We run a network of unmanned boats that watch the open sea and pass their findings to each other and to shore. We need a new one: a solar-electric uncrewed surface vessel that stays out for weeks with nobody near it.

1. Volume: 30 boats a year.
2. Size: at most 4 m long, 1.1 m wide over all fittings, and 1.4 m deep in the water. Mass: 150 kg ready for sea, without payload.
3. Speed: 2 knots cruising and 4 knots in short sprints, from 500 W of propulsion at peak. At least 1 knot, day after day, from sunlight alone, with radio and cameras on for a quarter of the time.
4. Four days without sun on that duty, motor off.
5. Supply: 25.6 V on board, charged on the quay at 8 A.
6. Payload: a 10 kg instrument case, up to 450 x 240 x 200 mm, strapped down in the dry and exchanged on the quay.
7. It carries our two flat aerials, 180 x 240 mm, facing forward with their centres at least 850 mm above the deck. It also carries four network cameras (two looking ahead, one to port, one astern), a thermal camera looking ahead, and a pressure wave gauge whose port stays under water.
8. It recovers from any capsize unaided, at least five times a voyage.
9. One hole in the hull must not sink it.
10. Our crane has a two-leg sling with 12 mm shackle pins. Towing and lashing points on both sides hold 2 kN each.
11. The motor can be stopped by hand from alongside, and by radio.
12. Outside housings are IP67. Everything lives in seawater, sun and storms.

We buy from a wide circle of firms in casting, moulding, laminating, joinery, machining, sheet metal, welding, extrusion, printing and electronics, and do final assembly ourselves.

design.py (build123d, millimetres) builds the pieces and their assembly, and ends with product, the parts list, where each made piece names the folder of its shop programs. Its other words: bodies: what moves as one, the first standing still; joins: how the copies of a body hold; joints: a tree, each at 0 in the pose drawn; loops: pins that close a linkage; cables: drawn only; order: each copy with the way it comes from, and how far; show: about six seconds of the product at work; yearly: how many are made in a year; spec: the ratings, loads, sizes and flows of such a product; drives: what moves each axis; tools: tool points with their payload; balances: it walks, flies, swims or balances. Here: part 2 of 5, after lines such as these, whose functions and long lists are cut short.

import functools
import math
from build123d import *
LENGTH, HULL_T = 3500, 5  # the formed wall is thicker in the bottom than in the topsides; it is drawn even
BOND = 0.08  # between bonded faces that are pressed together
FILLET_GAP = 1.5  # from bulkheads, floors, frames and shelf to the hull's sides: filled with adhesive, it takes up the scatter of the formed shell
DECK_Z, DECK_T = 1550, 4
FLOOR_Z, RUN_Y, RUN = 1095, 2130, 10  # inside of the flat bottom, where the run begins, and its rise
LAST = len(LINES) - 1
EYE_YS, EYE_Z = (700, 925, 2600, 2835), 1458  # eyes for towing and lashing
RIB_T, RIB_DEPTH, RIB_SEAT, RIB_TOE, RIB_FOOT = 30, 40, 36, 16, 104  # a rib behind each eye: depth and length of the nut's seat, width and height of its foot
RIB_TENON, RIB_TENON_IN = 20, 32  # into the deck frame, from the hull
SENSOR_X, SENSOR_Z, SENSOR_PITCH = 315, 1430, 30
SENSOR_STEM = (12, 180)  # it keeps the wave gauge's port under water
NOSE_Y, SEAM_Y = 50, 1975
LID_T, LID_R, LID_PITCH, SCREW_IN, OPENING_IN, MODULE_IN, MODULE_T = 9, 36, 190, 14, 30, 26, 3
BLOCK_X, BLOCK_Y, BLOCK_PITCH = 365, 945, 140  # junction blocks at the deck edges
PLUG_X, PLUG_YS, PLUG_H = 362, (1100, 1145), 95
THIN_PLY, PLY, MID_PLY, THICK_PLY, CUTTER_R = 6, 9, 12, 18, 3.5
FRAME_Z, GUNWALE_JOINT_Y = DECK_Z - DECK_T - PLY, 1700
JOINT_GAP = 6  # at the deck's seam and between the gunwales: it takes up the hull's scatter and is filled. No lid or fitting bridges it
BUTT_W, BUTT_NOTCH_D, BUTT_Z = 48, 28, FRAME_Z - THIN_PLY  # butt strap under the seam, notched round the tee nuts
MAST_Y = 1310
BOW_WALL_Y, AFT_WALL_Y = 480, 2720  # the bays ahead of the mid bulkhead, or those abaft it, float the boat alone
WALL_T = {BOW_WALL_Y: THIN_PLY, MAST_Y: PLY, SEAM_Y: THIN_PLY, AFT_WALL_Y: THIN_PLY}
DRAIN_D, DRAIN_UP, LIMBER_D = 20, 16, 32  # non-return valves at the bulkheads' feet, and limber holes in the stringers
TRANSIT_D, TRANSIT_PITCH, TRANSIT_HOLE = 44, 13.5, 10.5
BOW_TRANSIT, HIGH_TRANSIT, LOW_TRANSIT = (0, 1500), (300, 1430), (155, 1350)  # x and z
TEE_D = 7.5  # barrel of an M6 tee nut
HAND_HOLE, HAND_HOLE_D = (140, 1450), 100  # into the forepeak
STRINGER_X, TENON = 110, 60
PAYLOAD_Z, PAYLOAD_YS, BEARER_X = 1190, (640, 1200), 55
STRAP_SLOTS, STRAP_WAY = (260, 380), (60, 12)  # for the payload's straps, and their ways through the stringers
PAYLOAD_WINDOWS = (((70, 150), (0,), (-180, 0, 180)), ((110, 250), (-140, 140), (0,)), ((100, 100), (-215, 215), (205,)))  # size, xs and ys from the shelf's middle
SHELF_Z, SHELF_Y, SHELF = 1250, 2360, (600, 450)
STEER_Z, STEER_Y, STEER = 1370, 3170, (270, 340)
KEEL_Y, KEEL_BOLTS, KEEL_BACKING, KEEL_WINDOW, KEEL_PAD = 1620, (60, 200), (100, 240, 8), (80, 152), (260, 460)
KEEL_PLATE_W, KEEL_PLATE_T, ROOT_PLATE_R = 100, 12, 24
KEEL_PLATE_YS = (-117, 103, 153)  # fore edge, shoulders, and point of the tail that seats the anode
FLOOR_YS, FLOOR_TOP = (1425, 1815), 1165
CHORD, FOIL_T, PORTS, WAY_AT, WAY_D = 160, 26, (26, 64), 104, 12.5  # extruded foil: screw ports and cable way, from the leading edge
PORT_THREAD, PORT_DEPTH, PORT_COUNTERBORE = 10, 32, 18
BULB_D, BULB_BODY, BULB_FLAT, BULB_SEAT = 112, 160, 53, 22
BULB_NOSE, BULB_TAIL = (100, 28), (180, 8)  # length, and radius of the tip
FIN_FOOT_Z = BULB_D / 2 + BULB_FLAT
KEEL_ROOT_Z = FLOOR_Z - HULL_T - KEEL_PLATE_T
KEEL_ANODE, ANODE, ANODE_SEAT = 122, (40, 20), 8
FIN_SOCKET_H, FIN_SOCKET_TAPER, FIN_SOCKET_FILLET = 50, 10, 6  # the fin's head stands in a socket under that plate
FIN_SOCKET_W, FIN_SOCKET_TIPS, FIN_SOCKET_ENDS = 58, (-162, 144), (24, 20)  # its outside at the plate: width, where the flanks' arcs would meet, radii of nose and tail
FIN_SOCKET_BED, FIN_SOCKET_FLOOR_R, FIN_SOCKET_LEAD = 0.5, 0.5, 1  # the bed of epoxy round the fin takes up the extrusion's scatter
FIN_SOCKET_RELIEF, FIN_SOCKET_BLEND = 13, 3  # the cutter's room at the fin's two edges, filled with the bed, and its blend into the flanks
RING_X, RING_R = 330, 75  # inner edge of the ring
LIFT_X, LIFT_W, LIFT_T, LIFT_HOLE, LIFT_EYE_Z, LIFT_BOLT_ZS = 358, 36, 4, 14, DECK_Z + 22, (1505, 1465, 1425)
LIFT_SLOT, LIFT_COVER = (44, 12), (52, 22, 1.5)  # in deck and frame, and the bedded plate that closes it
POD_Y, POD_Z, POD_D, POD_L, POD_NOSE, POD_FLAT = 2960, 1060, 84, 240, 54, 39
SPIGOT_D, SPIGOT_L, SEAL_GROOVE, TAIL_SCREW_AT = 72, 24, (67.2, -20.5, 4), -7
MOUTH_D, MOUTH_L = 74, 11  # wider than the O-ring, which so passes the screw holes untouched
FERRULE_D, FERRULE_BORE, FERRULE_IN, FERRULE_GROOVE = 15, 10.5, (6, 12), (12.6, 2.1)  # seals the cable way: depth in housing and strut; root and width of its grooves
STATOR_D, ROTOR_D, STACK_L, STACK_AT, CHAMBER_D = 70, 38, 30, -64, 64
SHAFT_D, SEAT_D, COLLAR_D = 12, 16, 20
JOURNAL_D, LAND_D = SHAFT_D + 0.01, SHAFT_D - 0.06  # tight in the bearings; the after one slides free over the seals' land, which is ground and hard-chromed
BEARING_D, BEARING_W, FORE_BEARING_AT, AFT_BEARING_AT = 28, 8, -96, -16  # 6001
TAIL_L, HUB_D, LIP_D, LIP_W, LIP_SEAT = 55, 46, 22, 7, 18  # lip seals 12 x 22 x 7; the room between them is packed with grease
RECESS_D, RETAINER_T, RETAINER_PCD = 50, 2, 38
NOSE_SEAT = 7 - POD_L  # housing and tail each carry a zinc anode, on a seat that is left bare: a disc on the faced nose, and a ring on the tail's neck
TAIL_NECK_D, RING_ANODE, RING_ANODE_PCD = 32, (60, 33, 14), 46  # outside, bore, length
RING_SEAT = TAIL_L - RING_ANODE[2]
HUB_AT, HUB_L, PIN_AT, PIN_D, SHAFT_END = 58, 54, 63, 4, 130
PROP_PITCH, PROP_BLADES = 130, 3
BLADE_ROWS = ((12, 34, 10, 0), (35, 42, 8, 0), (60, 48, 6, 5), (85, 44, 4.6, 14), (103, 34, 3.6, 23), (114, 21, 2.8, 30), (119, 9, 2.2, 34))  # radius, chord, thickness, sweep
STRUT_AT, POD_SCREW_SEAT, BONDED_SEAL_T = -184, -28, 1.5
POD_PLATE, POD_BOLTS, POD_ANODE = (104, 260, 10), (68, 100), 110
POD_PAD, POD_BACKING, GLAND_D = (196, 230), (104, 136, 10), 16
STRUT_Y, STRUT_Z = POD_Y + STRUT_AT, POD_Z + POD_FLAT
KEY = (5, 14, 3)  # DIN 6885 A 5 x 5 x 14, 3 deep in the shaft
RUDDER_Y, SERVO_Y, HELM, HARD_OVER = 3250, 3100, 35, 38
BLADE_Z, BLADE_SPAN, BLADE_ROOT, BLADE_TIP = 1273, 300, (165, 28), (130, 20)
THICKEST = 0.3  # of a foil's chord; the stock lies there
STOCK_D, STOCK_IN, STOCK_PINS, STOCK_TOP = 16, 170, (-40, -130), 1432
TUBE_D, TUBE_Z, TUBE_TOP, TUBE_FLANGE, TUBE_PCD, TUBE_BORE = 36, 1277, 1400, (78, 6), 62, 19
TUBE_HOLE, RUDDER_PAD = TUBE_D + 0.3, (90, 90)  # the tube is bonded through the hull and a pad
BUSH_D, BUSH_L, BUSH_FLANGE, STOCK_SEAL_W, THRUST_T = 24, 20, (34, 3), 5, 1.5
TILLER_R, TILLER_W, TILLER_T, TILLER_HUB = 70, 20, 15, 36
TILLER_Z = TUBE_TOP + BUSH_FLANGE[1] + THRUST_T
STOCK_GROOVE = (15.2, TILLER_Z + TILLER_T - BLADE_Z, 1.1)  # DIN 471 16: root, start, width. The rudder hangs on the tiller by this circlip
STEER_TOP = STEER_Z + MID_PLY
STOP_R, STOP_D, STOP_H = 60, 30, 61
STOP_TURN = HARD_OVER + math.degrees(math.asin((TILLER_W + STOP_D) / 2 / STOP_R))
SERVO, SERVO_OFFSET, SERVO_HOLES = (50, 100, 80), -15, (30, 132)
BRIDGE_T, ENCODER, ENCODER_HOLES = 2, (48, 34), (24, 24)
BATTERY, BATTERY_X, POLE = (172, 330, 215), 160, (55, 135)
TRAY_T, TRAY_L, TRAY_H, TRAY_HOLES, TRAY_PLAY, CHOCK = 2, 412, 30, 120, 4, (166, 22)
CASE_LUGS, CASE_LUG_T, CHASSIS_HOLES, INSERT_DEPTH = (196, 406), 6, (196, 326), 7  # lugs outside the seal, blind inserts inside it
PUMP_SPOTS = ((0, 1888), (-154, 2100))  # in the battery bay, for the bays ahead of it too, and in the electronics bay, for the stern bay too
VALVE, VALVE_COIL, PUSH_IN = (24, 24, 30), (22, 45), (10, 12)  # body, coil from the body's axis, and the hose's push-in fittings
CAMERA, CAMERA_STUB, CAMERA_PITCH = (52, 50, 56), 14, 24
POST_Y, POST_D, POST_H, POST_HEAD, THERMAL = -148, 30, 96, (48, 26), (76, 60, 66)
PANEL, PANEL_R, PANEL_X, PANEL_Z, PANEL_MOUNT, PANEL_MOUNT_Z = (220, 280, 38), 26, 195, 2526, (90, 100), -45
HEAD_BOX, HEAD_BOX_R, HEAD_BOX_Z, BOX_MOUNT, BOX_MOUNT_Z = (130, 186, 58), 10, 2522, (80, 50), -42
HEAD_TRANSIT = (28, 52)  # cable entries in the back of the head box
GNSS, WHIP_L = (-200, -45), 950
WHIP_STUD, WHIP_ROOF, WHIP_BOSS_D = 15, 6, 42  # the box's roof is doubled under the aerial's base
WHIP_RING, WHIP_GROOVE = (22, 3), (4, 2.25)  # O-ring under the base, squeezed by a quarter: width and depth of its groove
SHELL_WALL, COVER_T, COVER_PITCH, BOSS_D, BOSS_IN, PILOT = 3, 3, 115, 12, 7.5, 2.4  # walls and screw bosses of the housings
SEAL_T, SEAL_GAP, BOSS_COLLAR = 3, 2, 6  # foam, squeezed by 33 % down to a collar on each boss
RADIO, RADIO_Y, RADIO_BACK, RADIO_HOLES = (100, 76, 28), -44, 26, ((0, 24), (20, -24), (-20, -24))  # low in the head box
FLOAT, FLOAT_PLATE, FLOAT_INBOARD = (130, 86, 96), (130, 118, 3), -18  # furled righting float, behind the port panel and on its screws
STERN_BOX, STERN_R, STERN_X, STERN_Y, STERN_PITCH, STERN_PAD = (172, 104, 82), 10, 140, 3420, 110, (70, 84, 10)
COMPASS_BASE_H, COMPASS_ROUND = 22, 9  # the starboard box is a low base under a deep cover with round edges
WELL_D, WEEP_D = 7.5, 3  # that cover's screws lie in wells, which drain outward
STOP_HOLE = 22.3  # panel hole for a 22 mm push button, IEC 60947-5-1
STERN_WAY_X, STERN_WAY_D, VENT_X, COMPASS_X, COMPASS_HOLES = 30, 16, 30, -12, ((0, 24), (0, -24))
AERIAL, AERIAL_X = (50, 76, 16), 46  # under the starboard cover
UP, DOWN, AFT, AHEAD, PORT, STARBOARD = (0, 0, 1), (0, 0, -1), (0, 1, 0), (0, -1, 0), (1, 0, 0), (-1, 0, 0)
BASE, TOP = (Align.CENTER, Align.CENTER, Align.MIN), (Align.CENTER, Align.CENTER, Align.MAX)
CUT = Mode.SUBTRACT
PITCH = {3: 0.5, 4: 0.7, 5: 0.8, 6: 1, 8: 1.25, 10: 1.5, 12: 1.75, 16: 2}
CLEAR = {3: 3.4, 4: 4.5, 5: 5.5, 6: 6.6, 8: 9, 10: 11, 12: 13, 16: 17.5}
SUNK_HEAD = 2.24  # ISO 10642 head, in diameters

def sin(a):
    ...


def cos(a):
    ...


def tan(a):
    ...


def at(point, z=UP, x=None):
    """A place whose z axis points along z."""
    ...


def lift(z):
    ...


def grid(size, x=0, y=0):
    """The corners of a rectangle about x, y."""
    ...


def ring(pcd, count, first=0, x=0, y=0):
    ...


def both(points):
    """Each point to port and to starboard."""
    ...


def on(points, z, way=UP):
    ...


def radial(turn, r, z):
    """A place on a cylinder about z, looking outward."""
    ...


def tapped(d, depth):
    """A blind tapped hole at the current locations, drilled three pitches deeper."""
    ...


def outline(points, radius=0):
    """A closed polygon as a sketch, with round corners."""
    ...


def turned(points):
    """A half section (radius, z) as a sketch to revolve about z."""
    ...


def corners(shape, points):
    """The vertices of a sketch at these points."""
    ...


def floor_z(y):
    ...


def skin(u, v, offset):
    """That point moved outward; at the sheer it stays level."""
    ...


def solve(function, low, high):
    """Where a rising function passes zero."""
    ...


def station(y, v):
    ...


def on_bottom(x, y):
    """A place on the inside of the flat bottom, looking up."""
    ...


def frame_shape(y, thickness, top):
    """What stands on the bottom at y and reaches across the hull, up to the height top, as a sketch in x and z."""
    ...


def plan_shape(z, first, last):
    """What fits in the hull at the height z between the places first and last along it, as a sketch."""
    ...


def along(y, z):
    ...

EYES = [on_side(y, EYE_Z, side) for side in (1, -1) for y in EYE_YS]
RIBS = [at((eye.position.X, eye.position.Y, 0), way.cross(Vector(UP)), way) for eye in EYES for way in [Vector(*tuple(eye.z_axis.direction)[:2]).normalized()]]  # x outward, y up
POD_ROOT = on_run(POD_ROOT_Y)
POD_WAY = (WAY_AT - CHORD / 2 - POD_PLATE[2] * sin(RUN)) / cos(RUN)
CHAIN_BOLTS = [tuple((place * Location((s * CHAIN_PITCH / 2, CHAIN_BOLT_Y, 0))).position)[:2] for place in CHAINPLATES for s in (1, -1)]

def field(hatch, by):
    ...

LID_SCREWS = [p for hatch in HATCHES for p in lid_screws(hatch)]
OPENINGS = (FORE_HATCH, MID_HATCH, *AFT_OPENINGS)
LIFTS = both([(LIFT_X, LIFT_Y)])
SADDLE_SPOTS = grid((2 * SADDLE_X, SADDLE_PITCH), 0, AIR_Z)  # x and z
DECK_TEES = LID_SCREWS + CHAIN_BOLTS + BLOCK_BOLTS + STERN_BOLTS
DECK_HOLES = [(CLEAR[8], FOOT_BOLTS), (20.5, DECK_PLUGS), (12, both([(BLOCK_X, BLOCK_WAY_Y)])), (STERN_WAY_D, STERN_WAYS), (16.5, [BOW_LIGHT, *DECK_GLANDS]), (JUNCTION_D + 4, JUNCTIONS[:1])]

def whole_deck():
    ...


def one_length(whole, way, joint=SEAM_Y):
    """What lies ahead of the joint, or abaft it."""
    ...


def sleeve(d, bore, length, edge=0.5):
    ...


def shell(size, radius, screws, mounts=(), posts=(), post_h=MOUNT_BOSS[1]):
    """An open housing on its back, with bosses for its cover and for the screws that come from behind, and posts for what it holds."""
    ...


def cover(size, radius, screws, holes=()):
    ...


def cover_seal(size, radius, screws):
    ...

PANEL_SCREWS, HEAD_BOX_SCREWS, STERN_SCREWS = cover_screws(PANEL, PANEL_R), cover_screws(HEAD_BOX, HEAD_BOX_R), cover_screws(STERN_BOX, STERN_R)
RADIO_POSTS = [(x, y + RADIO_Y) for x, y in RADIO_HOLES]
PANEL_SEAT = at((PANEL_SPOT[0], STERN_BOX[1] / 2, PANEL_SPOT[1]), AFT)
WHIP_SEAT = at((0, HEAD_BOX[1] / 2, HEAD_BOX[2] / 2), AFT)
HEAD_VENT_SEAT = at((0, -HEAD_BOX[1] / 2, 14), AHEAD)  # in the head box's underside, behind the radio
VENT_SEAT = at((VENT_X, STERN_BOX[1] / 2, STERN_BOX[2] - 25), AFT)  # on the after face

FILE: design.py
def make_head_box():
    with BuildPart() as part:
        add(shell(HEAD_BOX, HEAD_BOX_R, HEAD_BOX_SCREWS, grid(BOX_MOUNT, 0, BOX_MOUNT_Z), RADIO_POSTS, RADIO_BACK))
        with Locations(*both([HEAD_TRANSIT])):
            Hole(TRANSIT_D / 2)
        with Locations(WHIP_SEAT * lift(-SHELL_WALL)):
            Cone(WHIP_BOSS_D / 2 - 4, WHIP_BOSS_D / 2, WHIP_ROOF - SHELL_WALL, align=TOP)
        for place, d in ((WHIP_SEAT, 16.4), (HEAD_VENT_SEAT, 12.3)):
            with Locations(place):
                Hole(d / 2, WHIP_ROOF + 1)
    return part.part


def make_head_cover():
    return cover(HEAD_BOX, HEAD_BOX_R, HEAD_BOX_SCREWS)


def make_head_seal():
    return cover_seal(HEAD_BOX, HEAD_BOX_R, HEAD_BOX_SCREWS)


STERN_PORTS = ((VENT_SEAT, 12.3), (PANEL_SEAT, STOP_HOLE))
COMPASS_COVER_Z = COMPASS_BASE_H + SEAL_GAP


def deck_shell(height, posts=()):
    with BuildPart() as part:
        add(shell((*STERN_BOX[:2], height), STERN_R, STERN_SCREWS, posts=posts))
        with Locations(*both([(STERN_PITCH / 2, 0)])):
            Hole(CLEAR[6] / 2)
        with Locations((STERN_WAY_X, 0)):
            Hole(STERN_WAY_D / 2)
    return part.part


def make_stern_box():
    with BuildPart() as part:
        add(deck_shell(STERN_BOX[2]))
        for place, d in STERN_PORTS:
            with Locations(place):
                Hole(d / 2, 2 * SHELL_WALL)
    return part.part


def make_compass_box():
    return deck_shell(COMPASS_BASE_H, [(COMPASS_X + x, y) for x, y in COMPASS_HOLES])


def make_stop_cover():
    return cover(STERN_BOX, STERN_R, STERN_SCREWS, [(STOP_HOLE, [(0, 0)])])


def make_compass_cover():
    """Drawn where it stands over its box; its top is level with that of a stern box with a flat cover."""
    w, l, h = STERN_BOX
    depth, seat = h - COMPASS_BASE_H, COMPASS_COVER_Z + COVER_T
    with BuildPart() as room:
        with BuildSketch(Plane.XY.offset(COMPASS_COVER_Z)):
            RectangleRounded(w - 2 * SHELL_WALL, l - 2 * SHELL_WALL, STERN_R - SHELL_WALL)
        extrude(amount=depth)
        fillet(room.edges().group_by(Axis.Z)[-1], COMPASS_ROUND - SHELL_WALL)
        with Locations(*on(STERN_SCREWS, COMPASS_COVER_Z)):
            Cylinder(BOSS_D / 2, depth, align=BASE, mode=CUT)
    with BuildPart() as hood:
        with BuildSketch(Plane.XY.offset(COMPASS_COVER_Z)):
            RectangleRounded(w, l, STERN_R)
        extrude(amount=depth + COVER_T)
        fillet(hood.edges().group_by(Axis.Z)[-1], COMPASS_ROUND)
        add(room.part, mode=CUT)
        with Locations(*on(STERN_SCREWS, seat + depth)):
            CounterBoreHole(CLEAR[3] / 2, WELL_D / 2, depth)
        with Locations(*[at((x, y, seat + WEEP_D / 2 + 0.5), (0, y, 0)) for x, y in STERN_SCREWS]):
            Cylinder(WEEP_D / 2, BOSS_D, align=BASE, mode=CUT)
        for place, d in STERN_PORTS:
            with Locations(place):
                Hole(d / 2, 2 * SHELL_WALL)
    return hood.part


def make_stern_seal():
    return cover_seal(STERN_BOX, STERN_R, STERN_SCREWS)


def make_stern_pad():
    """Two lie under the stop box, the second turned about; the screw is at the origin."""
    with BuildPart() as pad:
        with BuildSketch():
            with Locations((-10, 0)):
                RectangleRounded(*STERN_PAD[:2], 6)
            Circle(CLEAR[6] / 2 + 1, mode=CUT)
            with Locations((STERN_WAY_X - STERN_PITCH / 2, 0)):
                Circle(STERN_WAY_D / 2, mode=CUT)
        extrude(amount=STERN_PAD[2])
    return pad.part


# ================================================================ Bought units above deck
def make_camera():
    """Hangs from z = 0 and looks along -y."""
    w, l, h = CAMERA
    with BuildPart() as camera:
        with Locations(lift(-CAMERA_STUB)):
            Box(w, l, h, align=TOP)
        fillet(camera.edges(), 5)
        Box(CAMERA_PITCH + 14, 20, CAMERA_STUB, align=TOP)
        with Locations(at((0, -l / 2, -CAMERA_STUB - h / 2), AHEAD)):
            Cylinder(18, 8, align=BASE)
        with Locations(at((0, -l / 2 - 8, -CAMERA_STUB - h / 2), AHEAD)):
            Hole(13, 2)
        with Locations(*both([(CAMERA_PITCH / 2, 0)])):
            Hole(4 / 2, 10)
    return camera.part


def make_thermal_camera():
    w, l, h = THERMAL
    with BuildPart() as camera:
        Box(w, l, h, align=BASE)
        fillet(camera.edges(), 5)
        with Locations(at((0, -l / 2, h / 2), AHEAD)):
            Cylinder(24, 12, align=BASE)
        with Locations(at((0, -l / 2 - 12, h / 2), AHEAD)):
            Hole(19, 4)
        Hole(6 / 2, 14)
    return camera.part


def make_gnss_antenna():
    with BuildPart() as antenna:
        revolve(turned([(0, 0), (11, 0), (11, 18), (5, 22), (5, 56), (27, 60), (27, 96), (0, 96)]), Axis.Z)
        fillet(antenna.edges().group_by(Axis.Z)[-1], 16)
        Hole(6 / 2, 15)
    return antenna.part


def make_whip_base():
    with BuildPart() as base:
        revolve(turned([(0, -WHIP_STUD), (8, -WHIP_STUD), (8, 0), (17, 0), (17, 32), (10, 44), (0, 44)]), Axis.Z)
        revolve(turned(grid(WHIP_GROOVE, sum(WHIP_RING) / 2, WHIP_GROOVE[1] / 2)), Axis.Z, mode=CUT)
        with Locations(lift(44)):
            Hole(6 / 2, 12)
    return base.part


def make_whip():
    with BuildPart() as whip:
        revolve(turned([(0, -10), (3, -10), (3, 0), (5, 0), (5, 20), (2.5, 30), (1.5, WHIP_L), (0, WHIP_L)]), Axis.Z)
    return whip.part


def make_bow_light():
    with BuildPart() as light:
        revolve(turned([(0, -24), (8, -24), (8, 0), (25, 0), (25, 8), (20, 12), (20, 46), (0, 46)]), Axis.Z)
        fillet(light.edges().group_by(Axis.Z)[-1], 8)
    return light.part


BLOCK_PLUGS, BLOCK_H = (-48, -16, 16, 48), 56


def make_junction_block():
    with BuildPart() as block:
        Box(40, BLOCK_PITCH - 16, 24, align=BASE)
        fillet(block.edges().group_by(Axis.Z)[-1], 4)
        with BuildSketch():
            SlotCenterToCenter(BLOCK_PITCH, 30, rotation=90)
        extrude(amount=6)
        with Locations(*[(0, y, 24) for y in BLOCK_PLUGS]):
            Cone(11, 7, BLOCK_H - 24, align=BASE)
        with Locations(*[(0, s * BLOCK_PITCH / 2) for s in (1, -1)]):
            Hole(CLEAR[6] / 2)
    return block.part


def make_deck_plug():
    with BuildPart() as plug:
        revolve(turned([(0, -24), (10, -24), (10, 0), (17, 0), (17, 6), (12, 6), (12, 24), (15, 24), (15, 44), (12, 46), (12, 76), (6, PLUG_H), (0, PLUG_H)]), Axis.Z)
    return plug.part


def make_inline_plug():
    """Lies on its cradle along y."""
    with BuildPart() as plug:
        Box(10, 80, 8, align=BASE)
        with Locations(at((0, 0, 17), AFT)):
            Cylinder(16, 130)
        chamfer(plug.edges().filter_by(GeomType.CIRCLE).filter_by(lambda e: abs(e.arc_center.Y) > 60), 9)
    return plug.part


def make_cable_clip():
    with BuildPart() as clip:
        Box(10, 24, 2, align=BASE)
        with Locations(at((0, 0, 6), AFT)):
            Cylinder(6, 10)
            Hole(4)
    return clip.part


def make_wave_sensor():
    """Its foot lies on the transom at z = 0; -y is down."""
    with BuildPart() as sensor:
        with BuildSketch():
            RectangleRounded(SENSOR_PITCH + 24, 30, 6)
            with Locations((0, -50)):
                Rectangle(24, 90)
            with Locations(*both([(SENSOR_PITCH / 2, 0)])):
                Circle(CLEAR[6] / 2, mode=CUT)
        extrude(amount=5)
        with BuildSketch(Plane.XZ.offset(80)):
            with Locations((0, 34)):
                SlotOverall(72, 56, rotation=90)
        extrude(amount=42)
        fillet(sensor.edges().group_by(Axis.Y)[0], 8)
        with Locations(at((0, -122, 34), AHEAD)):
            Cylinder(SENSOR_STEM[0] / 2, SENSOR_STEM[1], align=BASE)
    return sensor.part


def make_stop_button():
    with BuildPart() as button:
        revolve(turned([(0, -12), (11, -12), (11, 0), (20, 0), (20, 16), (14, 18), (14, 26), (27, 26), (27, 50), (0, 50)]), Axis.Z)
        fillet(button.edges().group_by(Axis.Z)[-1], 10)
        with Locations(lift(-12)):
            Box(14, 14, 34, align=TOP)
    return button.part


SWITCH_L, SOCKET_L = 35, 22  # behind their flanges


def make_key_switch():
    with BuildPart() as switch:
        revolve(turned([(0, -SWITCH_L), (9.5, -SWITCH_L), (9.5, -12), (11, -12), (11, 0), (14.5, 0), (14.5, 6), (12, 8), (12, 14), (0, 14)]), Axis.Z)
    return switch.part


def make_charging_socket():
    with BuildPart() as socket:
        revolve(turned([(0, -SOCKET_L), (9, -SOCKET_L), (9, -12), (11, -12), (11, 0), (15, 0), (15, 4), (13, 4), (13, 20), (11, 22), (0, 22)]), Axis.Z)
    return socket.part


def make_shore_aerial():
    """It hangs from z = 0."""
    with BuildPart() as aerial:
        Box(*AERIAL, align=TOP)
        fillet(aerial.edges().filter_by(Axis.Z), 8)
    return aerial.part


FLOAT_INLET = at((FLOAT_INBOARD, FLOAT[1] / 2, 30), AFT)


def make_righting_float():
    """The bag as its shock cords furl it on the base plate, with the hose's fitting below."""
    with BuildPart() as case:
        with Locations((FLOAT_INBOARD, 0)):
            Box(*FLOAT, align=BASE)
        fillet(case.edges().filter_by(Axis.X).group_by(Axis.Z)[-1], 30)
        with Locations(FLOAT_INLET):
            Cylinder(PUSH_IN[0] / 2, PUSH_IN[1], align=BASE)
        add(plate(FLOAT_PLATE, FLOAT_PLATE[2], 8, [(CLEAR[4], grid(PANEL_MOUNT))]))
    return case.part


EYE_SHANK = 75


def make_eye_bolt():
    with BuildPart() as bolt:
        Cylinder(8, EYE_SHANK, align=TOP)
        Cone(17.5, 13, 10, align=BASE)
        with Locations(at((0, 0, 32), PORT)):
            Torus(24.5, 7)
    return bolt.part


# ================================================================ Structure
@functools.cache
def rib_line(k):
    """The hull's inside behind port eye k, in its rib's plane, from the deck frame down to the rib's foot."""
    plane, foot = Plane(RIBS[k]), floor_z(EYE_YS[k]) + RIB_FOOT

    def point(v):
        local = lambda u: plane.to_local_coords(skin(u, v, -BOND))
        faces = [local(solve(lambda u: s * RIB_T / 2 - local(u).Z, 3, LAST - 2)) for s in (-1, 1)]
        return min(p.X for p in faces), max(p.Y for p in faces)

    first, last = (solve(lambda v: z - point(v)[1], 0.001, 1) for z in (FRAME_Z, foot))
    return [(point(first)[0], FRAME_Z), *(point(first + (last - first) * i / 20) for i in range(1, 20)), (point(last)[0], foot)]


def rib_seat(k):
    """The seat of the eye's nut, in its rib's plane, looking inboard."""
    return lift(RIB_T / 2) * RIBS[k].inverse() * EYES[k] * at((0, 0, -HULL_T - RIB_DEPTH), DOWN, PORT)


def rib_blank(k):
    line, seat = rib_line(k), rib_seat(k)
    low, high = sorted((tuple((seat * Location((0, s * RIB_SEAT / 2))).position)[:2] for s in (1, -1)), key=lambda p: p[1])
    tenon = line[0][0] - RIB_TENON_IN
    with BuildPart() as blank:
        with BuildSketch() as side:
            with BuildLine():
                Spline(*line)
                Polyline(line[-1], (line[-1][0] - RIB_TOE, line[-1][1]), low, high, (high[0], FRAME_Z), line[0])
            make_face()
            with Locations((tenon, FRAME_Z)):
                Rectangle(RIB_TENON, 2 * (PLY - 1))
            fillet(corners(side, [(tenon + s * RIB_TENON / 2, FRAME_Z) for s in (1, -1)]), CUTTER_R)
        extrude(amount=RIB_T, dir=UP)
    return blank.part


def rib(k):
    """It carries an eye's pull into the deck frame and stiffens the topsides; the same piece serves both sides."""
    with BuildPart() as part:
        add(rib_blank(k))
        with Locations(rib_seat(k)):
            Hole(CLEAR[16] / 2)
    return part.part


def make_bow_rib():
    return rib(0)


def make_fore_rib():
    return rib(1)


def make_aft_rib():
    return rib(2)


def make_stern_rib():
    return rib(3)


FRAME_WINDOWS = [((50, 240), both([(363, y) for y in (1500, 2150, 2420)])), ((50, 220), both([(363, y) for y in (3000, 3250)])), ((100, 160), both([(80, 350)])),
                 ((130, 80), both([(305, STERN_Y)])), ((100, 80), [(0, STERN_Y)]), ((170, 56), grid((420, 100), 0, MAST_Y))]


@functools.cache
def whole_frame():
    """The flange under the deck, with beams and hatch surrounds."""
    heads = [place * Location((rib_line(k % len(EYE_YS))[0][0] - RIB_TENON_IN, 0, 0), (-90, 0, 0)) for k, place in enumerate(RIBS)]
    with BuildPart() as frame:
        with BuildSketch():
            add(plan_shape(FRAME_Z, 0, LAST))
            for opening in OPENINGS:
                add(field(opening, OPENING_IN), mode=CUT)
            for d, points in [(TEE_D, DECK_TEES), *DECK_HOLES]:
                with Locations(*points):
                    Circle(d / 2, mode=CUT)
            with Locations(*LIFTS):
                SlotOverall(*LIFT_SLOT, mode=CUT)
            with Locations(*heads):
                RectangleRounded(RIB_TENON + 4 * CUTTER_R, RIB_T + 2 * FILLET_GAP, CUTTER_R, mode=CUT)
            for size, points in FRAME_WINDOWS:
                with Locations(*points):
                    RectangleRounded(*size, 20, mode=CUT)
        extrude(amount=PLY)
    return frame.part


def make_fore_frame():
    return one_length(whole_frame(), AHEAD)


def make_aft_frame():
    return one_length(whole_frame(), AFT)


def make_butt_strap():
    """It lies on the mid bulkhead and laps both frames."""
    with BuildPart() as strap:
        with BuildSketch():
            add(plan_shape(BUTT_Z, *(along(SEAM_Y + s * BUTT_W / 2, BUTT_Z) for s in (-1, 1))))
            with Locations(*[p for p in LID_SCREWS if abs(p[1] - SEAM_Y) < BUTT_W]):
                Circle(BUTT_NOTCH_D / 2, mode=CUT)
        extrude(amount=THIN_PLY)
    return strap.part


def make_seam_filler():
    """The adhesive in the joint of decks and frames, faired flush."""
    with BuildPart() as filler:
        for whole in (whole_deck(), lift(FRAME_Z) * whole_frame()):
            extrude(section(whole, Plane((0, SEAM_Y, 0), z_dir=AFT), mode=Mode.PRIVATE), JOINT_GAP / 2 - BOND, both=True)
    return filler.part


def drain_z(y):
    return floor_z(y + WALL_T[y] / 2) + DRAIN_UP


def bulkhead(y, transits, drained=True, top=FRAME_Z):
    with BuildPart() as wall:
        extrude(frame_shape(y, WALL_T[y], top), WALL_T[y], dir=UP)
        with Locations(*transits):
            Hole(TRANSIT_D / 2)
        if drained:
            with Locations((0, drain_z(y))):
                Hole(DRAIN_D / 2)
    return wall.part


def make_drain_valve():
    """Its flange lies on z = 0, on the side that it drains. The rubber bill is drawn shut and in one with it"""
    r = DRAIN_D / 2 - 0.1
    with BuildPart() as valve:
        revolve(turned([(7, 2), (r + 3, 2), (r + 3, 0), (r, 0), (r, -14), (2, -26), (0, -26), (0, -24), (7, -13)]), Axis.Z)
    return valve.part


def make_bow_bulkhead():
    with BuildPart() as wall:
        add(bulkhead(BOW_WALL_Y, [BOW_TRANSIT]))
        with Locations(HAND_HOLE):
            Hole(HAND_HOLE_D / 2)
    return wall.part


def make_inspection_port():
    """Its flange lies on z = 0; the lid unscrews by the bar in its dish."""
    r = HAND_HOLE_D / 2
    with BuildPart() as port:
        revolve(turned([(0, -14), (r - 0.5, -14), (r - 0.5, 0), (r + 15, 0), (r + 15, 3), (r + 12, 5), (r - 10, 5), (r - 10, -10), (0, -10)]), Axis.Z)
        with Locations(lift(5)):
            Box(2 * r - 16, 8, 16, align=TOP)
    return port.part


def make_mast_bulkhead():
    with BuildPart() as wall:
        add(bulkhead(MAST_Y, both([HIGH_TRANSIT])))
        with Locations(*SADDLE_SPOTS):
            Hole(CLEAR[6] / 2)
    return wall.part


def make_mid_bulkhead():
    return bulkhead(SEAM_Y, both([HIGH_TRANSIT]), drained=False, top=BUTT_Z)


def make_aft_bulkhead():
    return bulkhead(AFT_WALL_Y, both([LOW_TRANSIT]))


TRAY_SCREW_XS = [side * BATTERY_X + s * TRAY_HOLES / 2 for side in (1, -1) for s in (1, -1)]
PILOT_D, PILOT_DEPTH = 2.8, 36


def keel_floor(y, top=FLOOR_TOP):
    """It bridges the keel pad, and leaves a limber hole at each side of it."""
    with BuildPart() as floor:
        with BuildSketch():
            add(frame_shape(y, THICK_PLY, top))
            with Locations((0, FLOOR_TOP)):
                RectangleRounded(2 * RING_X, DECK_Z, RING_R, align=(Align.CENTER, Align.MIN), mode=CUT)
            with Locations((0, FLOOR_Z)):
                RectangleRounded(KEEL_PAD[0] + 20, 2 * THICK_PLY, 8, mode=CUT)
        extrude(amount=THICK_PLY)
        with Locations(*[at((x, FLOOR_TOP, THICK_PLY / 2), AFT) for x in TRAY_SCREW_XS]):
            Hole(PILOT_D / 2, PILOT_DEPTH)
    return floor.part


def make_fore_floor():
    return keel_floor(FLOOR_YS[0])


LIFT_BOLTS = both([(LIFT_X, z) for z in LIFT_BOLT_ZS])


def make_aft_floor():
    """It rises to the deck as a ring, notched for a chainplate's tee nut."""
    tee_x = min(x for x, y in CHAIN_BOLTS if x > 0 and y > MAST_Y)
    with BuildPart() as floor:
        add(keel_floor(FLOOR_YS[1], FRAME_Z))
        with Locations(*LIFT_BOLTS):
            Hole(CLEAR[8] / 2)
        with BuildSketch():
            with Locations(*both([(tee_x, FRAME_Z)])):
                SlotOverall(26, 12)
        extrude(amount=THICK_PLY, mode=CUT)
    return floor.part


def make_lifting_strap():
    """Drawn in x and z, with its eye at the origin."""
    length = LIFT_EYE_Z - LIFT_BOLT_ZS[-1]
    with BuildPart() as strap:
        with BuildSketch():
            with Locations((0, -length / 2)):
                SlotCenterToCenter(length, LIFT_W, rotation=90)
        extrude(amount=LIFT_T)
        Hole(LIFT_HOLE / 2)
        with Locations(*[(0, z - LIFT_EYE_Z) for z in LIFT_BOLT_ZS]):
            Hole(CLEAR[8] / 2)
    return strap.part


def make_strap_cover():
    with BuildPart() as cover_plate:
        with BuildSketch():
            SlotOverall(*LIFT_COVER[:2])
            Rectangle(LIFT_W + 0.4, LIFT_T + 0.4, mode=CUT)
        extrude(amount=LIFT_COVER[2])
    return cover_plate.part


def plate(size, thickness, radius, holes=(), slots=()):
    """A flat rectangle with round corners, holes (diameter, places) and windows (size, places)."""
    with BuildPart() as part:
        with BuildSketch():
            RectangleRounded(*size[:2], radius)
            for d, places in holes:
                with Locations(*places):
                    Circle(d / 2, mode=CUT)
            for window, places in slots:
                with Locations(*places):
                    RectangleRounded(*window, CUTTER_R, mode=CUT)
        extrude(amount=thickness)
    return part.part


def make_keel_pad():
    return plate(KEEL_PAD, THICK_PLY, 10, [(CLEAR[10], grid(KEEL_BOLTS))])


def make_pod_pad():
    return plate(POD_PAD, THICK_PLY, 10, [(CLEAR[8], grid(POD_BOLTS)), (GLAND_D, [(0, POD_WAY)])])


PAD_AXIS = Location((0, 0, 0), (-RUN, 0, 0))


def rudder_pad_blank():
    return plate(RUDDER_PAD, THICK_PLY, 20)


def make_rudder_pad():
    """It lies on the run, and the tube stands upright in it."""
    with BuildPart() as pad:
        add(rudder_pad_blank())
        with Locations(PAD_AXIS):
            Hole(TUBE_HOLE / 2)
    return pad.part


PAYLOAD_Y = sum(PAYLOAD_YS) / 2
TENON_PITCH, MORTISE = 220, (PLY + 0.2, TENON + 4 * CUTTER_R)


def stringer(first, last, top, middle, tenon, windows, limber, straps=()):
    """It stands on the bottom from first to last, and carries a shelf on two tenons about middle; drawn in y and z."""
    keel = [tuple(skin(station(first + (last - first) * k / 12, 1), 1, -BOND))[1:] for k in range(13)]
    roots = [(middle + s * TENON_PITCH / 2 + t * TENON / 2, top) for s in (1, -1) for t in (1, -1)]
    with BuildPart() as part:
        with BuildSketch() as side:
            with BuildLine():
                Spline(*keel)
                Polyline(keel[0], (keel[0][0], top), (keel[-1][0], top), keel[-1])
            make_face()
            with Locations(*[(middle + s * TENON_PITCH / 2, top) for s in (1, -1)]):
                Rectangle(TENON, 2 * tenon)
            fillet(corners(side, roots), CUTTER_R)
            with Locations(*[(y, top - 48) for y in windows]):
                SlotOverall(140, 56, mode=CUT)
            with Locations((limber, on_bottom(0, limber).position.Z)):
                Circle(LIMBER_D / 2, mode=CUT)
            for y in straps:
                with Locations((y, top)):
                    RectangleRounded(STRAP_WAY[0], 2 * STRAP_WAY[1], 5, mode=CUT)
        extrude(amount=PLY, dir=UP)
    return part.part


def make_bow_stringer():
    return stringer(*PAYLOAD_YS, PAYLOAD_Z, PAYLOAD_Y, PLY - 1, [PAYLOAD_Y], PAYLOAD_YS[1] - 90, [PAYLOAD_Y + s * STRAP_SLOTS[1] / 2 for s in (1, -1)])

def make_stringer():
    return stringer(SEAM_Y + THIN_PLY / 2 + BOND, AFT_WALL_Y - THIN_PLY / 2 - BOND, SHELF_Z, SHELF_Y, PLY - 1, [SEAM_Y + 115, SHELF_Y], PUMP_SPOTS[1][1])


def make_stern_stringer():
    return stringer(AFT_WALL_Y + THIN_PLY / 2 + BOND, STEER_Y + STEER[1] / 2, STEER_Z, STEER_Y, MID_PLY - 1, [AFT_WALL_Y + 100, AFT_WALL_Y + 270], AFT_WALL_Y + THIN_PLY / 2 + 4)


CASE_BOLTS = both(grid(CASE_LUGS, LOW_TRANSIT[0]))
TUBE_BOLTS = ring(TUBE_PCD, 3)
STOPS = [(STOP_R * cos(STOP_TURN), s * STOP_R * sin(STOP_TURN)) for s in (1, -1)]
SERVO_BOLTS = grid(SERVO_HOLES, 0, SERVO_OFFSET)
STEER_TEES = [*((x, y + RUDDER_Y - STEER_Y) for x, y in TUBE_BOLTS + STOPS), *((x, y + SERVO_Y - STEER_Y) for x, y in SERVO_BOLTS)]


def make_equipment_shelf():
    return plate(SHELF, PLY, 20, [(TEE_D, CASE_BOLTS)], [(MORTISE, grid((2 * STRINGER_X, TENON_PITCH))), ((120, 240), [(0, 0)]), ((120, 240), both([(205, 0)]))])


def make_steering_shelf():
    return plate(STEER, MID_PLY, 20, [(TEE_D, STEER_TEES), (TUBE_D + 0.5, [(0, RUDDER_Y - STEER_Y)])],
                 [(MORTISE, grid((2 * STRINGER_X, TENON_PITCH))), ((SERVO[0] + 2, SERVO[1] + 2), [(0, SERVO_Y + SERVO_OFFSET - STEER_Y)])])


def make_payload_shelf():
    """With slots for the payload's straps."""
    with BuildPart() as shelf:
        with BuildSketch():
            add(plan_shape(PAYLOAD_Z, *(along(y, PAYLOAD_Z) for y in PAYLOAD_YS)))
            with Locations(*grid(STRAP_SLOTS, 0, PAYLOAD_Y)):
                SlotOverall(50, 12, rotation=90, mode=CUT)
            with Locations(*grid((2 * BEARER_X, TENON_PITCH), 0, PAYLOAD_Y)):
                RectangleRounded(*MORTISE, CUTTER_R, mode=CUT)
            for size, xs, ys in PAYLOAD_WINDOWS:
                with Locations(*[(x, PAYLOAD_Y + y) for x in xs for y in ys]):
                    RectangleRounded(*size, 20, mode=CUT)
        extrude(amount=PLY)
    return shelf.part


# ================================================================ Keel
def foil(chord, thickness, tail=2):
    """An elliptic nose and two arcs; the leading edge points to -y and the thickest place lies at the origin."""
    nose = THICKEST * chord
    with BuildSketch() as section:
        with BuildLine():
            add(Edge.make_ellipse(thickness / 2, nose, start_angle=180, end_angle=360))
            for side in (1, -1):
                TangentArc((side * thickness / 2, 0), (side * tail / 2, chord - nose), tangent=(0, 1))
            Line((-tail / 2, chord - nose), (tail / 2, chord - nose))
        make_face()
    return section.sketch


PORT_YS, WAY_Y = [p - CHORD / 2 for p in PORTS], WAY_AT - CHORD / 2


def extrusion():
    """The section that fin and strut are sawn from, about the middle of its chord."""
    with BuildSketch() as section:
        with Locations((0, (THICKEST - 0.5) * CHORD)):
            add(foil(CHORD, FOIL_T))
        with Locations(*[(0, y) for y in PORT_YS]):
            Circle((PORT_THREAD - PITCH[PORT_THREAD]) / 2, mode=CUT)
        with Locations((0, WAY_Y)):
            Circle(WAY_D / 2, mode=CUT)
    return section.sketch


def foil_leg(length, bevel=0):
    with BuildPart() as leg:
        extrude(extrusion(), length + CHORD, dir=UP)
        split(bisect_by=Plane((0, 0, length), z_dir=(0, sin(bevel), -cos(bevel))))
        with Locations(*[(0, y) for y in PORT_YS]):
            Hole(PORT_THREAD / 2, PORT_DEPTH)
    return leg.part


FIN_L = KEEL_ROOT_Z - FIN_FOOT_Z
STRUT_L = POD_ROOT.position.Z - POD_PLATE[2] / cos(RUN) - STRUT_Z
FIN_SCREWS = [(0, y) for y in PORT_YS]


def make_keel_fin():
    """Its screw ports are tapped at both ends."""
    with BuildPart() as fin:
        add(foil_leg(FIN_L))
        with Locations(*on(FIN_SCREWS, FIN_L)):
            Hole(PORT_THREAD / 2, PORT_DEPTH)
    return fin.part


def root_plate(size, bolts, d, anode, holes=()):
    """Countersunk from below, and tapped for an anode."""
    with BuildPart() as part:
        add(plate(size, size[2], ROOT_PLATE_R, [(6, [(0, anode)]), *holes]))
        with Locations(*on(grid(bolts), 0, DOWN)):
            CounterSinkHole(CLEAR[d] / 2, SUNK_HEAD * d / 2, counter_sink_angle=90)
    return part.part


def socket_outside():
    with BuildSketch() as plan:
        with BuildLine():
            for fore, aft in (FIN_SOCKET_TIPS, FIN_SOCKET_TIPS[::-1]):
                SagittaArc((0, fore), (0, aft), -FIN_SOCKET_W / 2)
        make_face()
        for y, radius in zip(FIN_SOCKET_TIPS, FIN_SOCKET_ENDS):
            fillet(corners(plan, [(0, y)]), radius)
    return plan.sketch


def socket_inside(bed=FIN_SOCKET_BED, relief=FIN_SOCKET_RELIEF):
    chord = CHORD + 2 * bed
    with BuildSketch() as plan:
        with Locations((0, (THICKEST - 0.5) * chord)):
            add(foil(chord, FOIL_T + 2 * bed, 2 + 2 * bed))
        SlotOverall(chord + 2 * bed, relief, rotation=90)
        fore, _, aft, _ = plan.vertices().group_by(Axis.Y)
        fillet([*fore, *aft], FIN_SOCKET_BLEND)
    return plan.sketch


def make_keel_root_plate():
    """Milled from the solid with its socket, whose walls take the fin's bending. Two screws draw the fin against the socket's floor."""
    x, (fore, shoulder, point) = KEEL_PLATE_W / 2, KEEL_PLATE_YS
    with BuildPart() as root:
        extrude(outline([(-x, fore), (x, fore), (x, shoulder), (0, point), (-x, shoulder)], ROOT_PLATE_R), KEEL_PLATE_T, dir=UP)
        extrude(Plane.XY.rotated((0, 180, 0)) * socket_outside(), FIN_SOCKET_H, taper=FIN_SOCKET_TAPER)
        fillet(root.faces().filter_by(Plane.XY).sort_by(Axis.Z)[1].inner_wires()[0].edges(), FIN_SOCKET_FILLET)
        extrude(socket_inside(), FIN_SOCKET_H, dir=DOWN, mode=CUT)
        fillet(root.edges(Select.LAST).group_by(Axis.Z)[-1], FIN_SOCKET_FLOOR_R)
        chamfer(root.faces().sort_by(Axis.Z)[0].inner_wires()[0].edges(), FIN_SOCKET_LEAD)
        with Locations(*on(grid(KEEL_BOLTS), 0, DOWN)):
            CounterSinkHole(CLEAR[10] / 2, SUNK_HEAD * 10 / 2, counter_sink_angle=90)
        with Locations(*on(FIN_SCREWS, KEEL_PLATE_T)):
            CounterSinkHole(CLEAR[PORT_THREAD] / 2, SUNK_HEAD * PORT_THREAD / 2 + SCREW_SINK, counter_sink_angle=90)
        with Locations((0, KEEL_ANODE)):
            Hole(6 / 2)
    return root.part


def make_keel_backing_plate():
    return plate(KEEL_BACKING, KEEL_BACKING[2], 20, [(CLEAR[10], grid(KEEL_BOLTS))], [(KEEL_WINDOW, [(0, 0)])])


def bulb_end(length, tip):
    """From the tip to the shoulder: radius, distance from the middle, and the arc that leads there."""
    r, end = BULB_D / 2, BULB_BODY / 2 + length
    flank = (r * r + (length - tip) ** 2 - tip * tip) / (2 * (r - tip))
    turn = math.degrees(math.asin((length - tip) / (flank - tip)))
    return [(0, end, 0), (tip * cos(turn), end - tip + tip * sin(turn), tip), (r, BULB_BODY / 2, flank)]


def make_ballast_bulb():
    with BuildPart() as bulb:
        with BuildSketch():
            with BuildLine():
                for way, end in ((-1, bulb_end(*BULB_NOSE)), (1, bulb_end(*BULB_TAIL))):
                    for (r0, y0, _), (r1, y1, radius) in zip(end, end[1:]):
                        RadiusArc((r0, way * y0), (r1, way * y1), way * radius)
                Line((BULB_D / 2, -BULB_BODY / 2), (BULB_D / 2, BULB_BODY / 2))
                Line((0, -BULB_BODY / 2 - BULB_NOSE[0]), (0, BULB_BODY / 2 + BULB_TAIL[0]))
            make_face()
        revolve(axis=Axis.Y)
        split(bisect_by=Plane((0, 0, BULB_FLAT), z_dir=DOWN))
        with Locations(*on([(0, y) for y in PORT_YS], BULB_SEAT - BULB_D / 2)):
            Hole(CLEAR[PORT_THREAD] / 2)
            Cylinder(PORT_COUNTERBORE / 2, BULB_D, align=TOP, mode=CUT)
    return bulb.part


# ================================================================ Propeller pod. x is up, z aft
POD_SCREWS = [STRUT_AT + p for p in PORTS]
TAIL_SCREW_TURNS, SCREW_SINK = (60, 180, 300), 0.3
POD_DRILL = (24, -101)  # the drilled room ahead of the fore bearing: diameter, floor
POD_BORE = [(MOUTH_D / 2 + 0.5, 0), (MOUTH_D / 2, -1.5), (MOUTH_D / 2, -MOUTH_L), (SPIGOT_D / 2, -MOUTH_L - 3),
            (SPIGOT_D / 2, -SPIGOT_L - 2), (STATOR_D / 2, -SPIGOT_L - 4), (STATOR_D / 2, STACK_AT), (CHAMBER_D / 2, STACK_AT),
            (CHAMBER_D / 2, FORE_BEARING_AT + BEARING_W), (BEARING_D / 2 + 0.6, FORE_BEARING_AT + BEARING_W), (BEARING_D / 2, FORE_BEARING_AT + BEARING_W - 0.6),
            (BEARING_D / 2, FORE_BEARING_AT - 1), (POD_DRILL[0] / 2, FORE_BEARING_AT - 1)]
FLAT_END, FERRULE_LEAD = -20, 0.6
NOSE_ANODE, RING_ANODE_SCREWS, ANODE_THREAD = at((0, 0, NOSE_SEAT), DOWN), ring(RING_ANODE_PCD, 2, 90), 11


def pod_nose():
    """From the anode's seat to the shoulder, in radius and z."""
    shoulder = POD_NOSE - POD_L
    return Edge.make_ellipse(POD_D / 2, POD_NOSE, Plane((0, shoulder, 0)), start_angle=360 - math.degrees(math.asin((shoulder - NOSE_SEAT) / POD_NOSE)), end_angle=360)


def make_pod_housing():
    with BuildPart() as housing:
        with BuildSketch(Plane.XZ):
            with BuildLine():
                add(pod_nose())
                Polyline((POD_D / 2, POD_NOSE - POD_L), (POD_D / 2, 0), *POD_BORE, (POD_DRILL[0] / 2, POD_DRILL[1]), (0, POD_DRILL[1] - POD_DRILL[0] / 2 / tan(70)),
                         (0, NOSE_SEAT), pod_nose() @ 0)
            make_face()
        revolve(axis=Axis.Z)
        with Locations(NOSE_ANODE):
            tapped(6, ANODE_THREAD)
        with Locations((POD_FLAT, 0, FLAT_END)):
            Box(POD_D, POD_D, POD_L, align=(Align.MIN, Align.CENTER, Align.MAX), mode=CUT)
        with Locations(*[at((POD_SCREW_SEAT, 0, z), PORT) for z in POD_SCREWS]):
            Hole(CLEAR[PORT_THREAD] / 2)
            Cylinder(PORT_COUNTERBORE / 2, POD_D, align=TOP, mode=CUT)
        with Locations(at((POD_FLAT, 0, STRUT_AT + WAY_AT), PORT)):
            Hole(WAY_D / 2, POD_FLAT - CHAMBER_D / 2 + 3)
            CounterSinkHole(FERRULE_D / 2, FERRULE_D / 2 + FERRULE_LEAD, FERRULE_IN[0], 90)
        with Locations(*[radial(turn, POD_D / 2, TAIL_SCREW_AT) for turn in TAIL_SCREW_TURNS]):
            CounterSinkHole(CLEAR[4] / 2, SUNK_HEAD * 4 / 2 + SCREW_SINK, 8, 90)
    return housing.part


TAIL_SPIGOT_R, TAIL_SHOULDER, TAIL_CROWN, TAIL_WAIST = SPIGOT_D / 2 - 0.03, 4, 100, 14
TAIL_MOUTH = [(TAIL_SPIGOT_R, -MOUTH_L - 2), (MOUTH_D / 2 - 0.05, 1 - MOUTH_L), (MOUTH_D / 2 - 0.05, 0)]
TAIL_FORE_BORE = [(RECESS_D / 2, -SPIGOT_L), (RECESS_D / 2, AFT_BEARING_AT), (BEARING_D / 2 + 0.6, AFT_BEARING_AT), (BEARING_D / 2, AFT_BEARING_AT + 0.6),
                  (BEARING_D / 2, AFT_BEARING_AT + BEARING_W), (11.5, AFT_BEARING_AT + BEARING_W), (11.5, 0), (TAIL_WAIST / 2, 0)]
TAIL_AFT_BORE = [(LIP_D / 2 + 0.5, TAIL_L), (LIP_D / 2, TAIL_L - 1.5), (LIP_D / 2, TAIL_L - LIP_SEAT), (TAIL_WAIST / 2, TAIL_L - LIP_SEAT)]
TAIL_NECK = [(TAIL_NECK_D / 2, TAIL_L), (TAIL_NECK_D / 2, RING_SEAT), (RING_ANODE[0] / 2, RING_SEAT)]


def make_pod_tail():
    root, start, width = SEAL_GROOVE
    with BuildPart() as tail:
        with BuildSketch(Plane.XZ):
            with BuildLine():
                Polyline(*TAIL_NECK[::-1], *TAIL_AFT_BORE, *TAIL_FORE_BORE[::-1], (TAIL_SPIGOT_R - 0.6, -SPIGOT_L), (TAIL_SPIGOT_R, 2 - SPIGOT_L), (TAIL_SPIGOT_R, start),
                         (root / 2, start), (root / 2, start + width), (TAIL_SPIGOT_R, start + width), *TAIL_MOUTH, (POD_D / 2, 0), (POD_D / 2, TAIL_SHOULDER))
                RadiusArc(TAIL_NECK[-1], (POD_D / 2, TAIL_SHOULDER), TAIL_CROWN)
            make_face()
        revolve(axis=Axis.Z)
        with Locations(*[radial(turn, TAIL_MOUTH[-1][0], TAIL_SCREW_AT) for turn in TAIL_SCREW_TURNS]):
            tapped(4, 11)
        with Locations(*on(ring(RETAINER_PCD, 3), AFT_BEARING_AT, DOWN)):
            tapped(3, 7)
        with Locations(*on(RING_ANODE_SCREWS, RING_SEAT)):
            tapped(4, ANODE_THREAD)
    return tail.part


def make_bearing_retainer():
    with BuildPart() as retainer:
        with BuildSketch():
            Circle(RECESS_D / 2 - 1)
            Circle(23 / 2, mode=CUT)
            with Locations(*ring(RETAINER_PCD, 3)):
                Circle(CLEAR[3] / 2, mode=CUT)
        extrude(amount=RETAINER_T)
    return retainer.part


CLIP_GROOVE = (11.5, AFT_BEARING_AT + BEARING_W, 1.1)  # DIN 471 12: root, start, width
THREAD_RELIEF = (7.8, HUB_AT + HUB_L - 4, 3)
COLLAR_AT, COLLAR_L, ROTOR_KEY_AT = STACK_AT + STACK_L, 6, STACK_AT + STACK_L / 2
SHAFT_FORE = [(SHAFT_D / 2 - 0.5, FORE_BEARING_AT), (JOURNAL_D / 2, FORE_BEARING_AT + 0.5), (JOURNAL_D / 2, FORE_BEARING_AT + BEARING_W), (SEAT_D / 2 - 0.5, FORE_BEARING_AT + BEARING_W),
              (SEAT_D / 2, FORE_BEARING_AT + BEARING_W + 0.5), (SEAT_D / 2, COLLAR_AT), (COLLAR_D / 2, COLLAR_AT)]
SHAFT_AFT = [(4, SHAFT_END), (5, SHAFT_END - 1), (5, THREAD_RELIEF[1]), (SHAFT_D / 2 - 0.6, THREAD_RELIEF[1]), (LAND_D / 2, THREAD_RELIEF[1] - 2), (LAND_D / 2, CLIP_GROOVE[1] + CLIP_GROOVE[2]),
             (JOURNAL_D / 2, CLIP_GROOVE[1]), (JOURNAL_D / 2, AFT_BEARING_AT), (SEAT_D / 2, AFT_BEARING_AT), (SEAT_D / 2, COLLAR_AT + COLLAR_L), (COLLAR_D / 2, COLLAR_AT + COLLAR_L)]


def key_shape():
    with BuildSketch() as key:
        SlotOverall(KEY[1], KEY[0])
    return key.sketch


def key_seat(z):
    """The floor of a keyseat on the +x side of a 16 mm shaft."""
    return radial(0, SEAT_D / 2 - KEY[2], z)


def make_propeller_shaft():
    with BuildPart() as shaft:
        revolve(turned([(0, FORE_BEARING_AT), *SHAFT_FORE, *SHAFT_AFT[::-1], (0, SHAFT_END)]), Axis.Z)
        for root, start, width in (CLIP_GROOVE, THREAD_RELIEF):
            revolve(turned(grid((SHAFT_D, width), (root + SHAFT_D) / 2, start + width / 2)), Axis.Z, mode=CUT)
        extrude(key_seat(ROTOR_KEY_AT) * key_shape(), KEY[0], mode=CUT)
        with Locations(radial(0, 0, PIN_AT)):
            Hole(PIN_D / 2)
    return shaft.part


def make_propeller():
    """Right-handed, with blades swept back to shed weed."""
    sections = []
    for radius, chord, thickness, sweep in BLADE_ROWS:
        angle = math.degrees(math.atan(PROP_PITCH / (2 * math.pi * max(radius, 24))))
        way = Vector(0, cos(angle), sin(angle))
        plane = Plane(Vector(radius, 0, HUB_L / 2) + way * sweep, x_dir=way, z_dir=PORT)
        sections.append(Face(Wire([Edge.make_ellipse(chord / 2, thickness / 2, plane)])))
    with BuildPart() as blade:
        loft(sections)
    with BuildPart() as propeller:
        revolve(turned([(0, 0), (HUB_D / 2, 0), (HUB_D / 2 - 1, 34), (16, HUB_L), (0, HUB_L)]), Axis.Z)
        with PolarLocations(0, PROP_BLADES):
            add(blade.part)
        Hole(SHAFT_D / 2 + 0.15)
        Box(30, PIN_D + 0.4, PIN_AT + PIN_D / 2 - HUB_AT, align=BASE, mode=CUT)
    return propeller.part


FERRULE_SEAT = at((0, WAY_Y, 0), DOWN)


def make_pod_strut():
    with BuildPart() as strut:
        add(foil_leg(STRUT_L, RUN))
        with Locations(FERRULE_SEAT):
            CounterSinkHole(FERRULE_D / 2, FERRULE_D / 2 + FERRULE_LEAD, FERRULE_IN[1] + 2, 90)
    return strut.part


FERRULE_L, FERRULE_RINGS = sum(FERRULE_IN), (FERRULE_IN[0] / 2, FERRULE_IN[0] + FERRULE_IN[1] / 2)
FERRULE_OUTSIDE = [(FERRULE_D / 2 - 0.5, 0), (FERRULE_D / 2 - 0.03, 0.5), (FERRULE_D / 2 - 0.03, FERRULE_L - 0.5), (FERRULE_D / 2 - 0.5, FERRULE_L)]


def make_cable_ferrule():
    """It bridges the joint of strut and housing with an O-ring in each, and dowels the two."""
    root, width = FERRULE_GROOVE
    with BuildPart() as ferrule:
        revolve(turned([(FERRULE_BORE / 2, 0), *FERRULE_OUTSIDE, (FERRULE_BORE / 2, FERRULE_L)]), Axis.Z)
        for z in FERRULE_RINGS:
            revolve(turned(grid((FERRULE_D, width), (root + FERRULE_D) / 2, z)), Axis.Z, mode=CUT)
    return ferrule.part


def make_pod_root_plate():
    return root_plate(POD_PLATE, POD_BOLTS, 8, POD_ANODE, [(WAY_D + 1.5, [(0, POD_WAY)])])


def make_pod_backing_plate():
    """Tapped M16 x 1.5 for the motor cable's gland."""
    return plate(POD_BACKING, POD_BACKING[2], 16, [(CLEAR[8], grid(POD_BOLTS)), (GLAND_D, [(0, POD_WAY)])])


WINDING_L, LEAD_D, LEAD_R = 7, 2.7, 24  # the leads leave the fore winding lengthwise, so that they go ahead of the stator into its bore


def make_stator():
    """Stack, and potted end windings with the Hall sensors."""
    with BuildPart() as stator:
        revolve(turned([(ROTOR_D / 2 + 0.5, 0), (21, 0), (21, -WINDING_L), (31, -WINDING_L), (31, 0), (STATOR_D / 2 - 0.02, 0), (STATOR_D / 2 - 0.02, STACK_L), (31, STACK_L),
                        (31, STACK_L + WINDING_L), (21, STACK_L + WINDING_L), (21, STACK_L), (ROTOR_D / 2 + 0.5, STACK_L)]), Axis.Z)
    return stator.part


KEYWAY_TO = SEAT_D / 2 + 2.3


def make_rotor():
    with BuildPart() as rotor:
        add(sleeve(ROTOR_D, SEAT_D + 0.04, STACK_L))
        Box(KEYWAY_TO, KEY[0], STACK_L, align=(Align.MIN, Align.CENTER, Align.MIN), mode=CUT)
    return rotor.part


# ================================================================ Steering
def make_rudder_blade():
    with BuildPart() as blade:
        chord, thickness = BLADE_TIP
        loft([foil(*BLADE_ROOT), lift(6 - BLADE_SPAN) * foil(*BLADE_TIP), lift(-BLADE_SPAN) * foil(chord - 12, thickness - 8)], ruled=True)
        Hole(STOCK_D / 2 + 0.15, STOCK_IN + 1)
        with Locations(*[radial(0, 0, z) for z in STOCK_PINS]):
            Hole(PIN_D / 2 + 0.2)
    return blade.part


STOCK_L, STOCK_KEY_AT = STOCK_TOP - BLADE_Z, TILLER_Z + TILLER_T / 2 - BLADE_Z
MAGNET, MAGNET_PLAY = (6, 3), 0.1


def make_rudder_stock():
    with BuildPart() as stock:
        with Locations(lift(-STOCK_IN)):
            Cylinder(STOCK_D / 2, STOCK_IN + STOCK_L, align=BASE)
        chamfer(stock.edges().filter_by(GeomType.CIRCLE), 1)
        root, start, width = STOCK_GROOVE
        revolve(turned(grid((STOCK_D, width), (root + STOCK_D) / 2, start + width / 2)), Axis.Z, mode=CUT)
        extrude(key_seat(STOCK_KEY_AT) * key_shape(), KEY[0], mode=CUT)
        with Locations(*[radial(0, 0, z) for z in STOCK_PINS]):
            Hole(PIN_D / 2)
        with Locations(lift(STOCK_L)):
            Hole((MAGNET[0] + MAGNET_PLAY) / 2, MAGNET[1])
    return stock.part


TUBE_L, TUBE_FLANGE_AT, TUBE_SEAL_SEAT = TUBE_TOP - TUBE_Z, STEER_TOP - TUBE_Z, BUSH_L + 2 * STOCK_SEAL_W + 3


def bush_seat(depth):
    """A bore from its mouth inward, in radius and depth."""
    return [(BUSH_D / 2 + 0.6, 0), (BUSH_D / 2, 1), (BUSH_D / 2, depth), (TUBE_BORE / 2, depth)]


def make_rudder_tube():
    flange, top = TUBE_FLANGE[0] / 2, TUBE_FLANGE_AT + TUBE_FLANGE[1]
    with BuildPart() as tube:
        revolve(turned([*bush_seat(BUSH_L + 1), *((r, TUBE_L - z) for r, z in bush_seat(TUBE_SEAL_SEAT)[::-1]), (TUBE_D / 2, TUBE_L), (TUBE_D / 2, top), (flange, top),
                        (flange, TUBE_FLANGE_AT), (TUBE_D / 2, TUBE_FLANGE_AT), (TUBE_D / 2, 1), (TUBE_D / 2 - 1, 0)]), Axis.Z)
        with Locations(*TUBE_BOLTS):
            Hole(CLEAR[6] / 2)
    return tube.part


BUSH_BORE = STOCK_D + 0.2
BUSH_OUTSIDE = [(BUSH_D / 2 - 0.5, -BUSH_L), (BUSH_D / 2 + 0.04, 1.5 - BUSH_L), (BUSH_D / 2 + 0.04, 0), (BUSH_FLANGE[0] / 2, 0), (BUSH_FLANGE[0] / 2, BUSH_FLANGE[1])]


def make_rudder_bush():
    with BuildPart() as bush:
        revolve(turned([(BUSH_BORE / 2, -BUSH_L), *BUSH_OUTSIDE, (BUSH_BORE / 2, BUSH_FLANGE[1])]), Axis.Z)
    return bush.part


def make_thrust_washer():
    return sleeve(BUSH_FLANGE[0] - 2, STOCK_D + 0.5, THRUST_T, 0)


TILLER_BORE = STOCK_D + 0.02


def tiller_plan():
    with BuildSketch() as plan:
        Circle(TILLER_HUB / 2)
        with Locations((TILLER_R / 2, 0)):
            SlotCenterToCenter(TILLER_R, TILLER_W)
        fillet([v for v in plan.vertices() if 0 < v.X < TILLER_HUB / 2], 8)
    return plan.sketch


def make_tiller():
    """One on the stock and one on the servo."""
    with BuildPart() as tiller:
        extrude(tiller_plan(), TILLER_T, dir=UP)
        Hole(TILLER_BORE / 2)
        Box(KEYWAY_TO, KEY[0], TILLER_T, align=(Align.MIN, Align.CENTER, Align.MIN), mode=CUT)
        with Locations((TILLER_R, 0)):
            Hole(6 / 2)
        with Locations(radial(180, TILLER_HUB / 2, TILLER_T / 2)):
            Hole(5 / 2, TILLER_HUB / 2)
    return tiller.part


def make_rudder_stop():
    return sleeve(STOP_D, CLEAR[6], STOP_H)


STANDOFF_D = 4.2


def make_encoder_bridge():
    with BuildPart() as bridge:
        with BuildSketch():
            x, y = STOPS[0]
            r = STOP_D / 2
            add(outline([(x + r, -y - r), (x + r, y + r), (x - r, y + r), (-20, 20), (-20, -20), (x - r, -y - r)], 6))
            for d, places in ((CLEAR[6], STOPS), (STANDOFF_D, grid(ENCODER_HOLES))):
                with Locations(*places):
                    Circle(d / 2, mode=CUT)
        extrude(amount=BRIDGE_T)
    return bridge.part
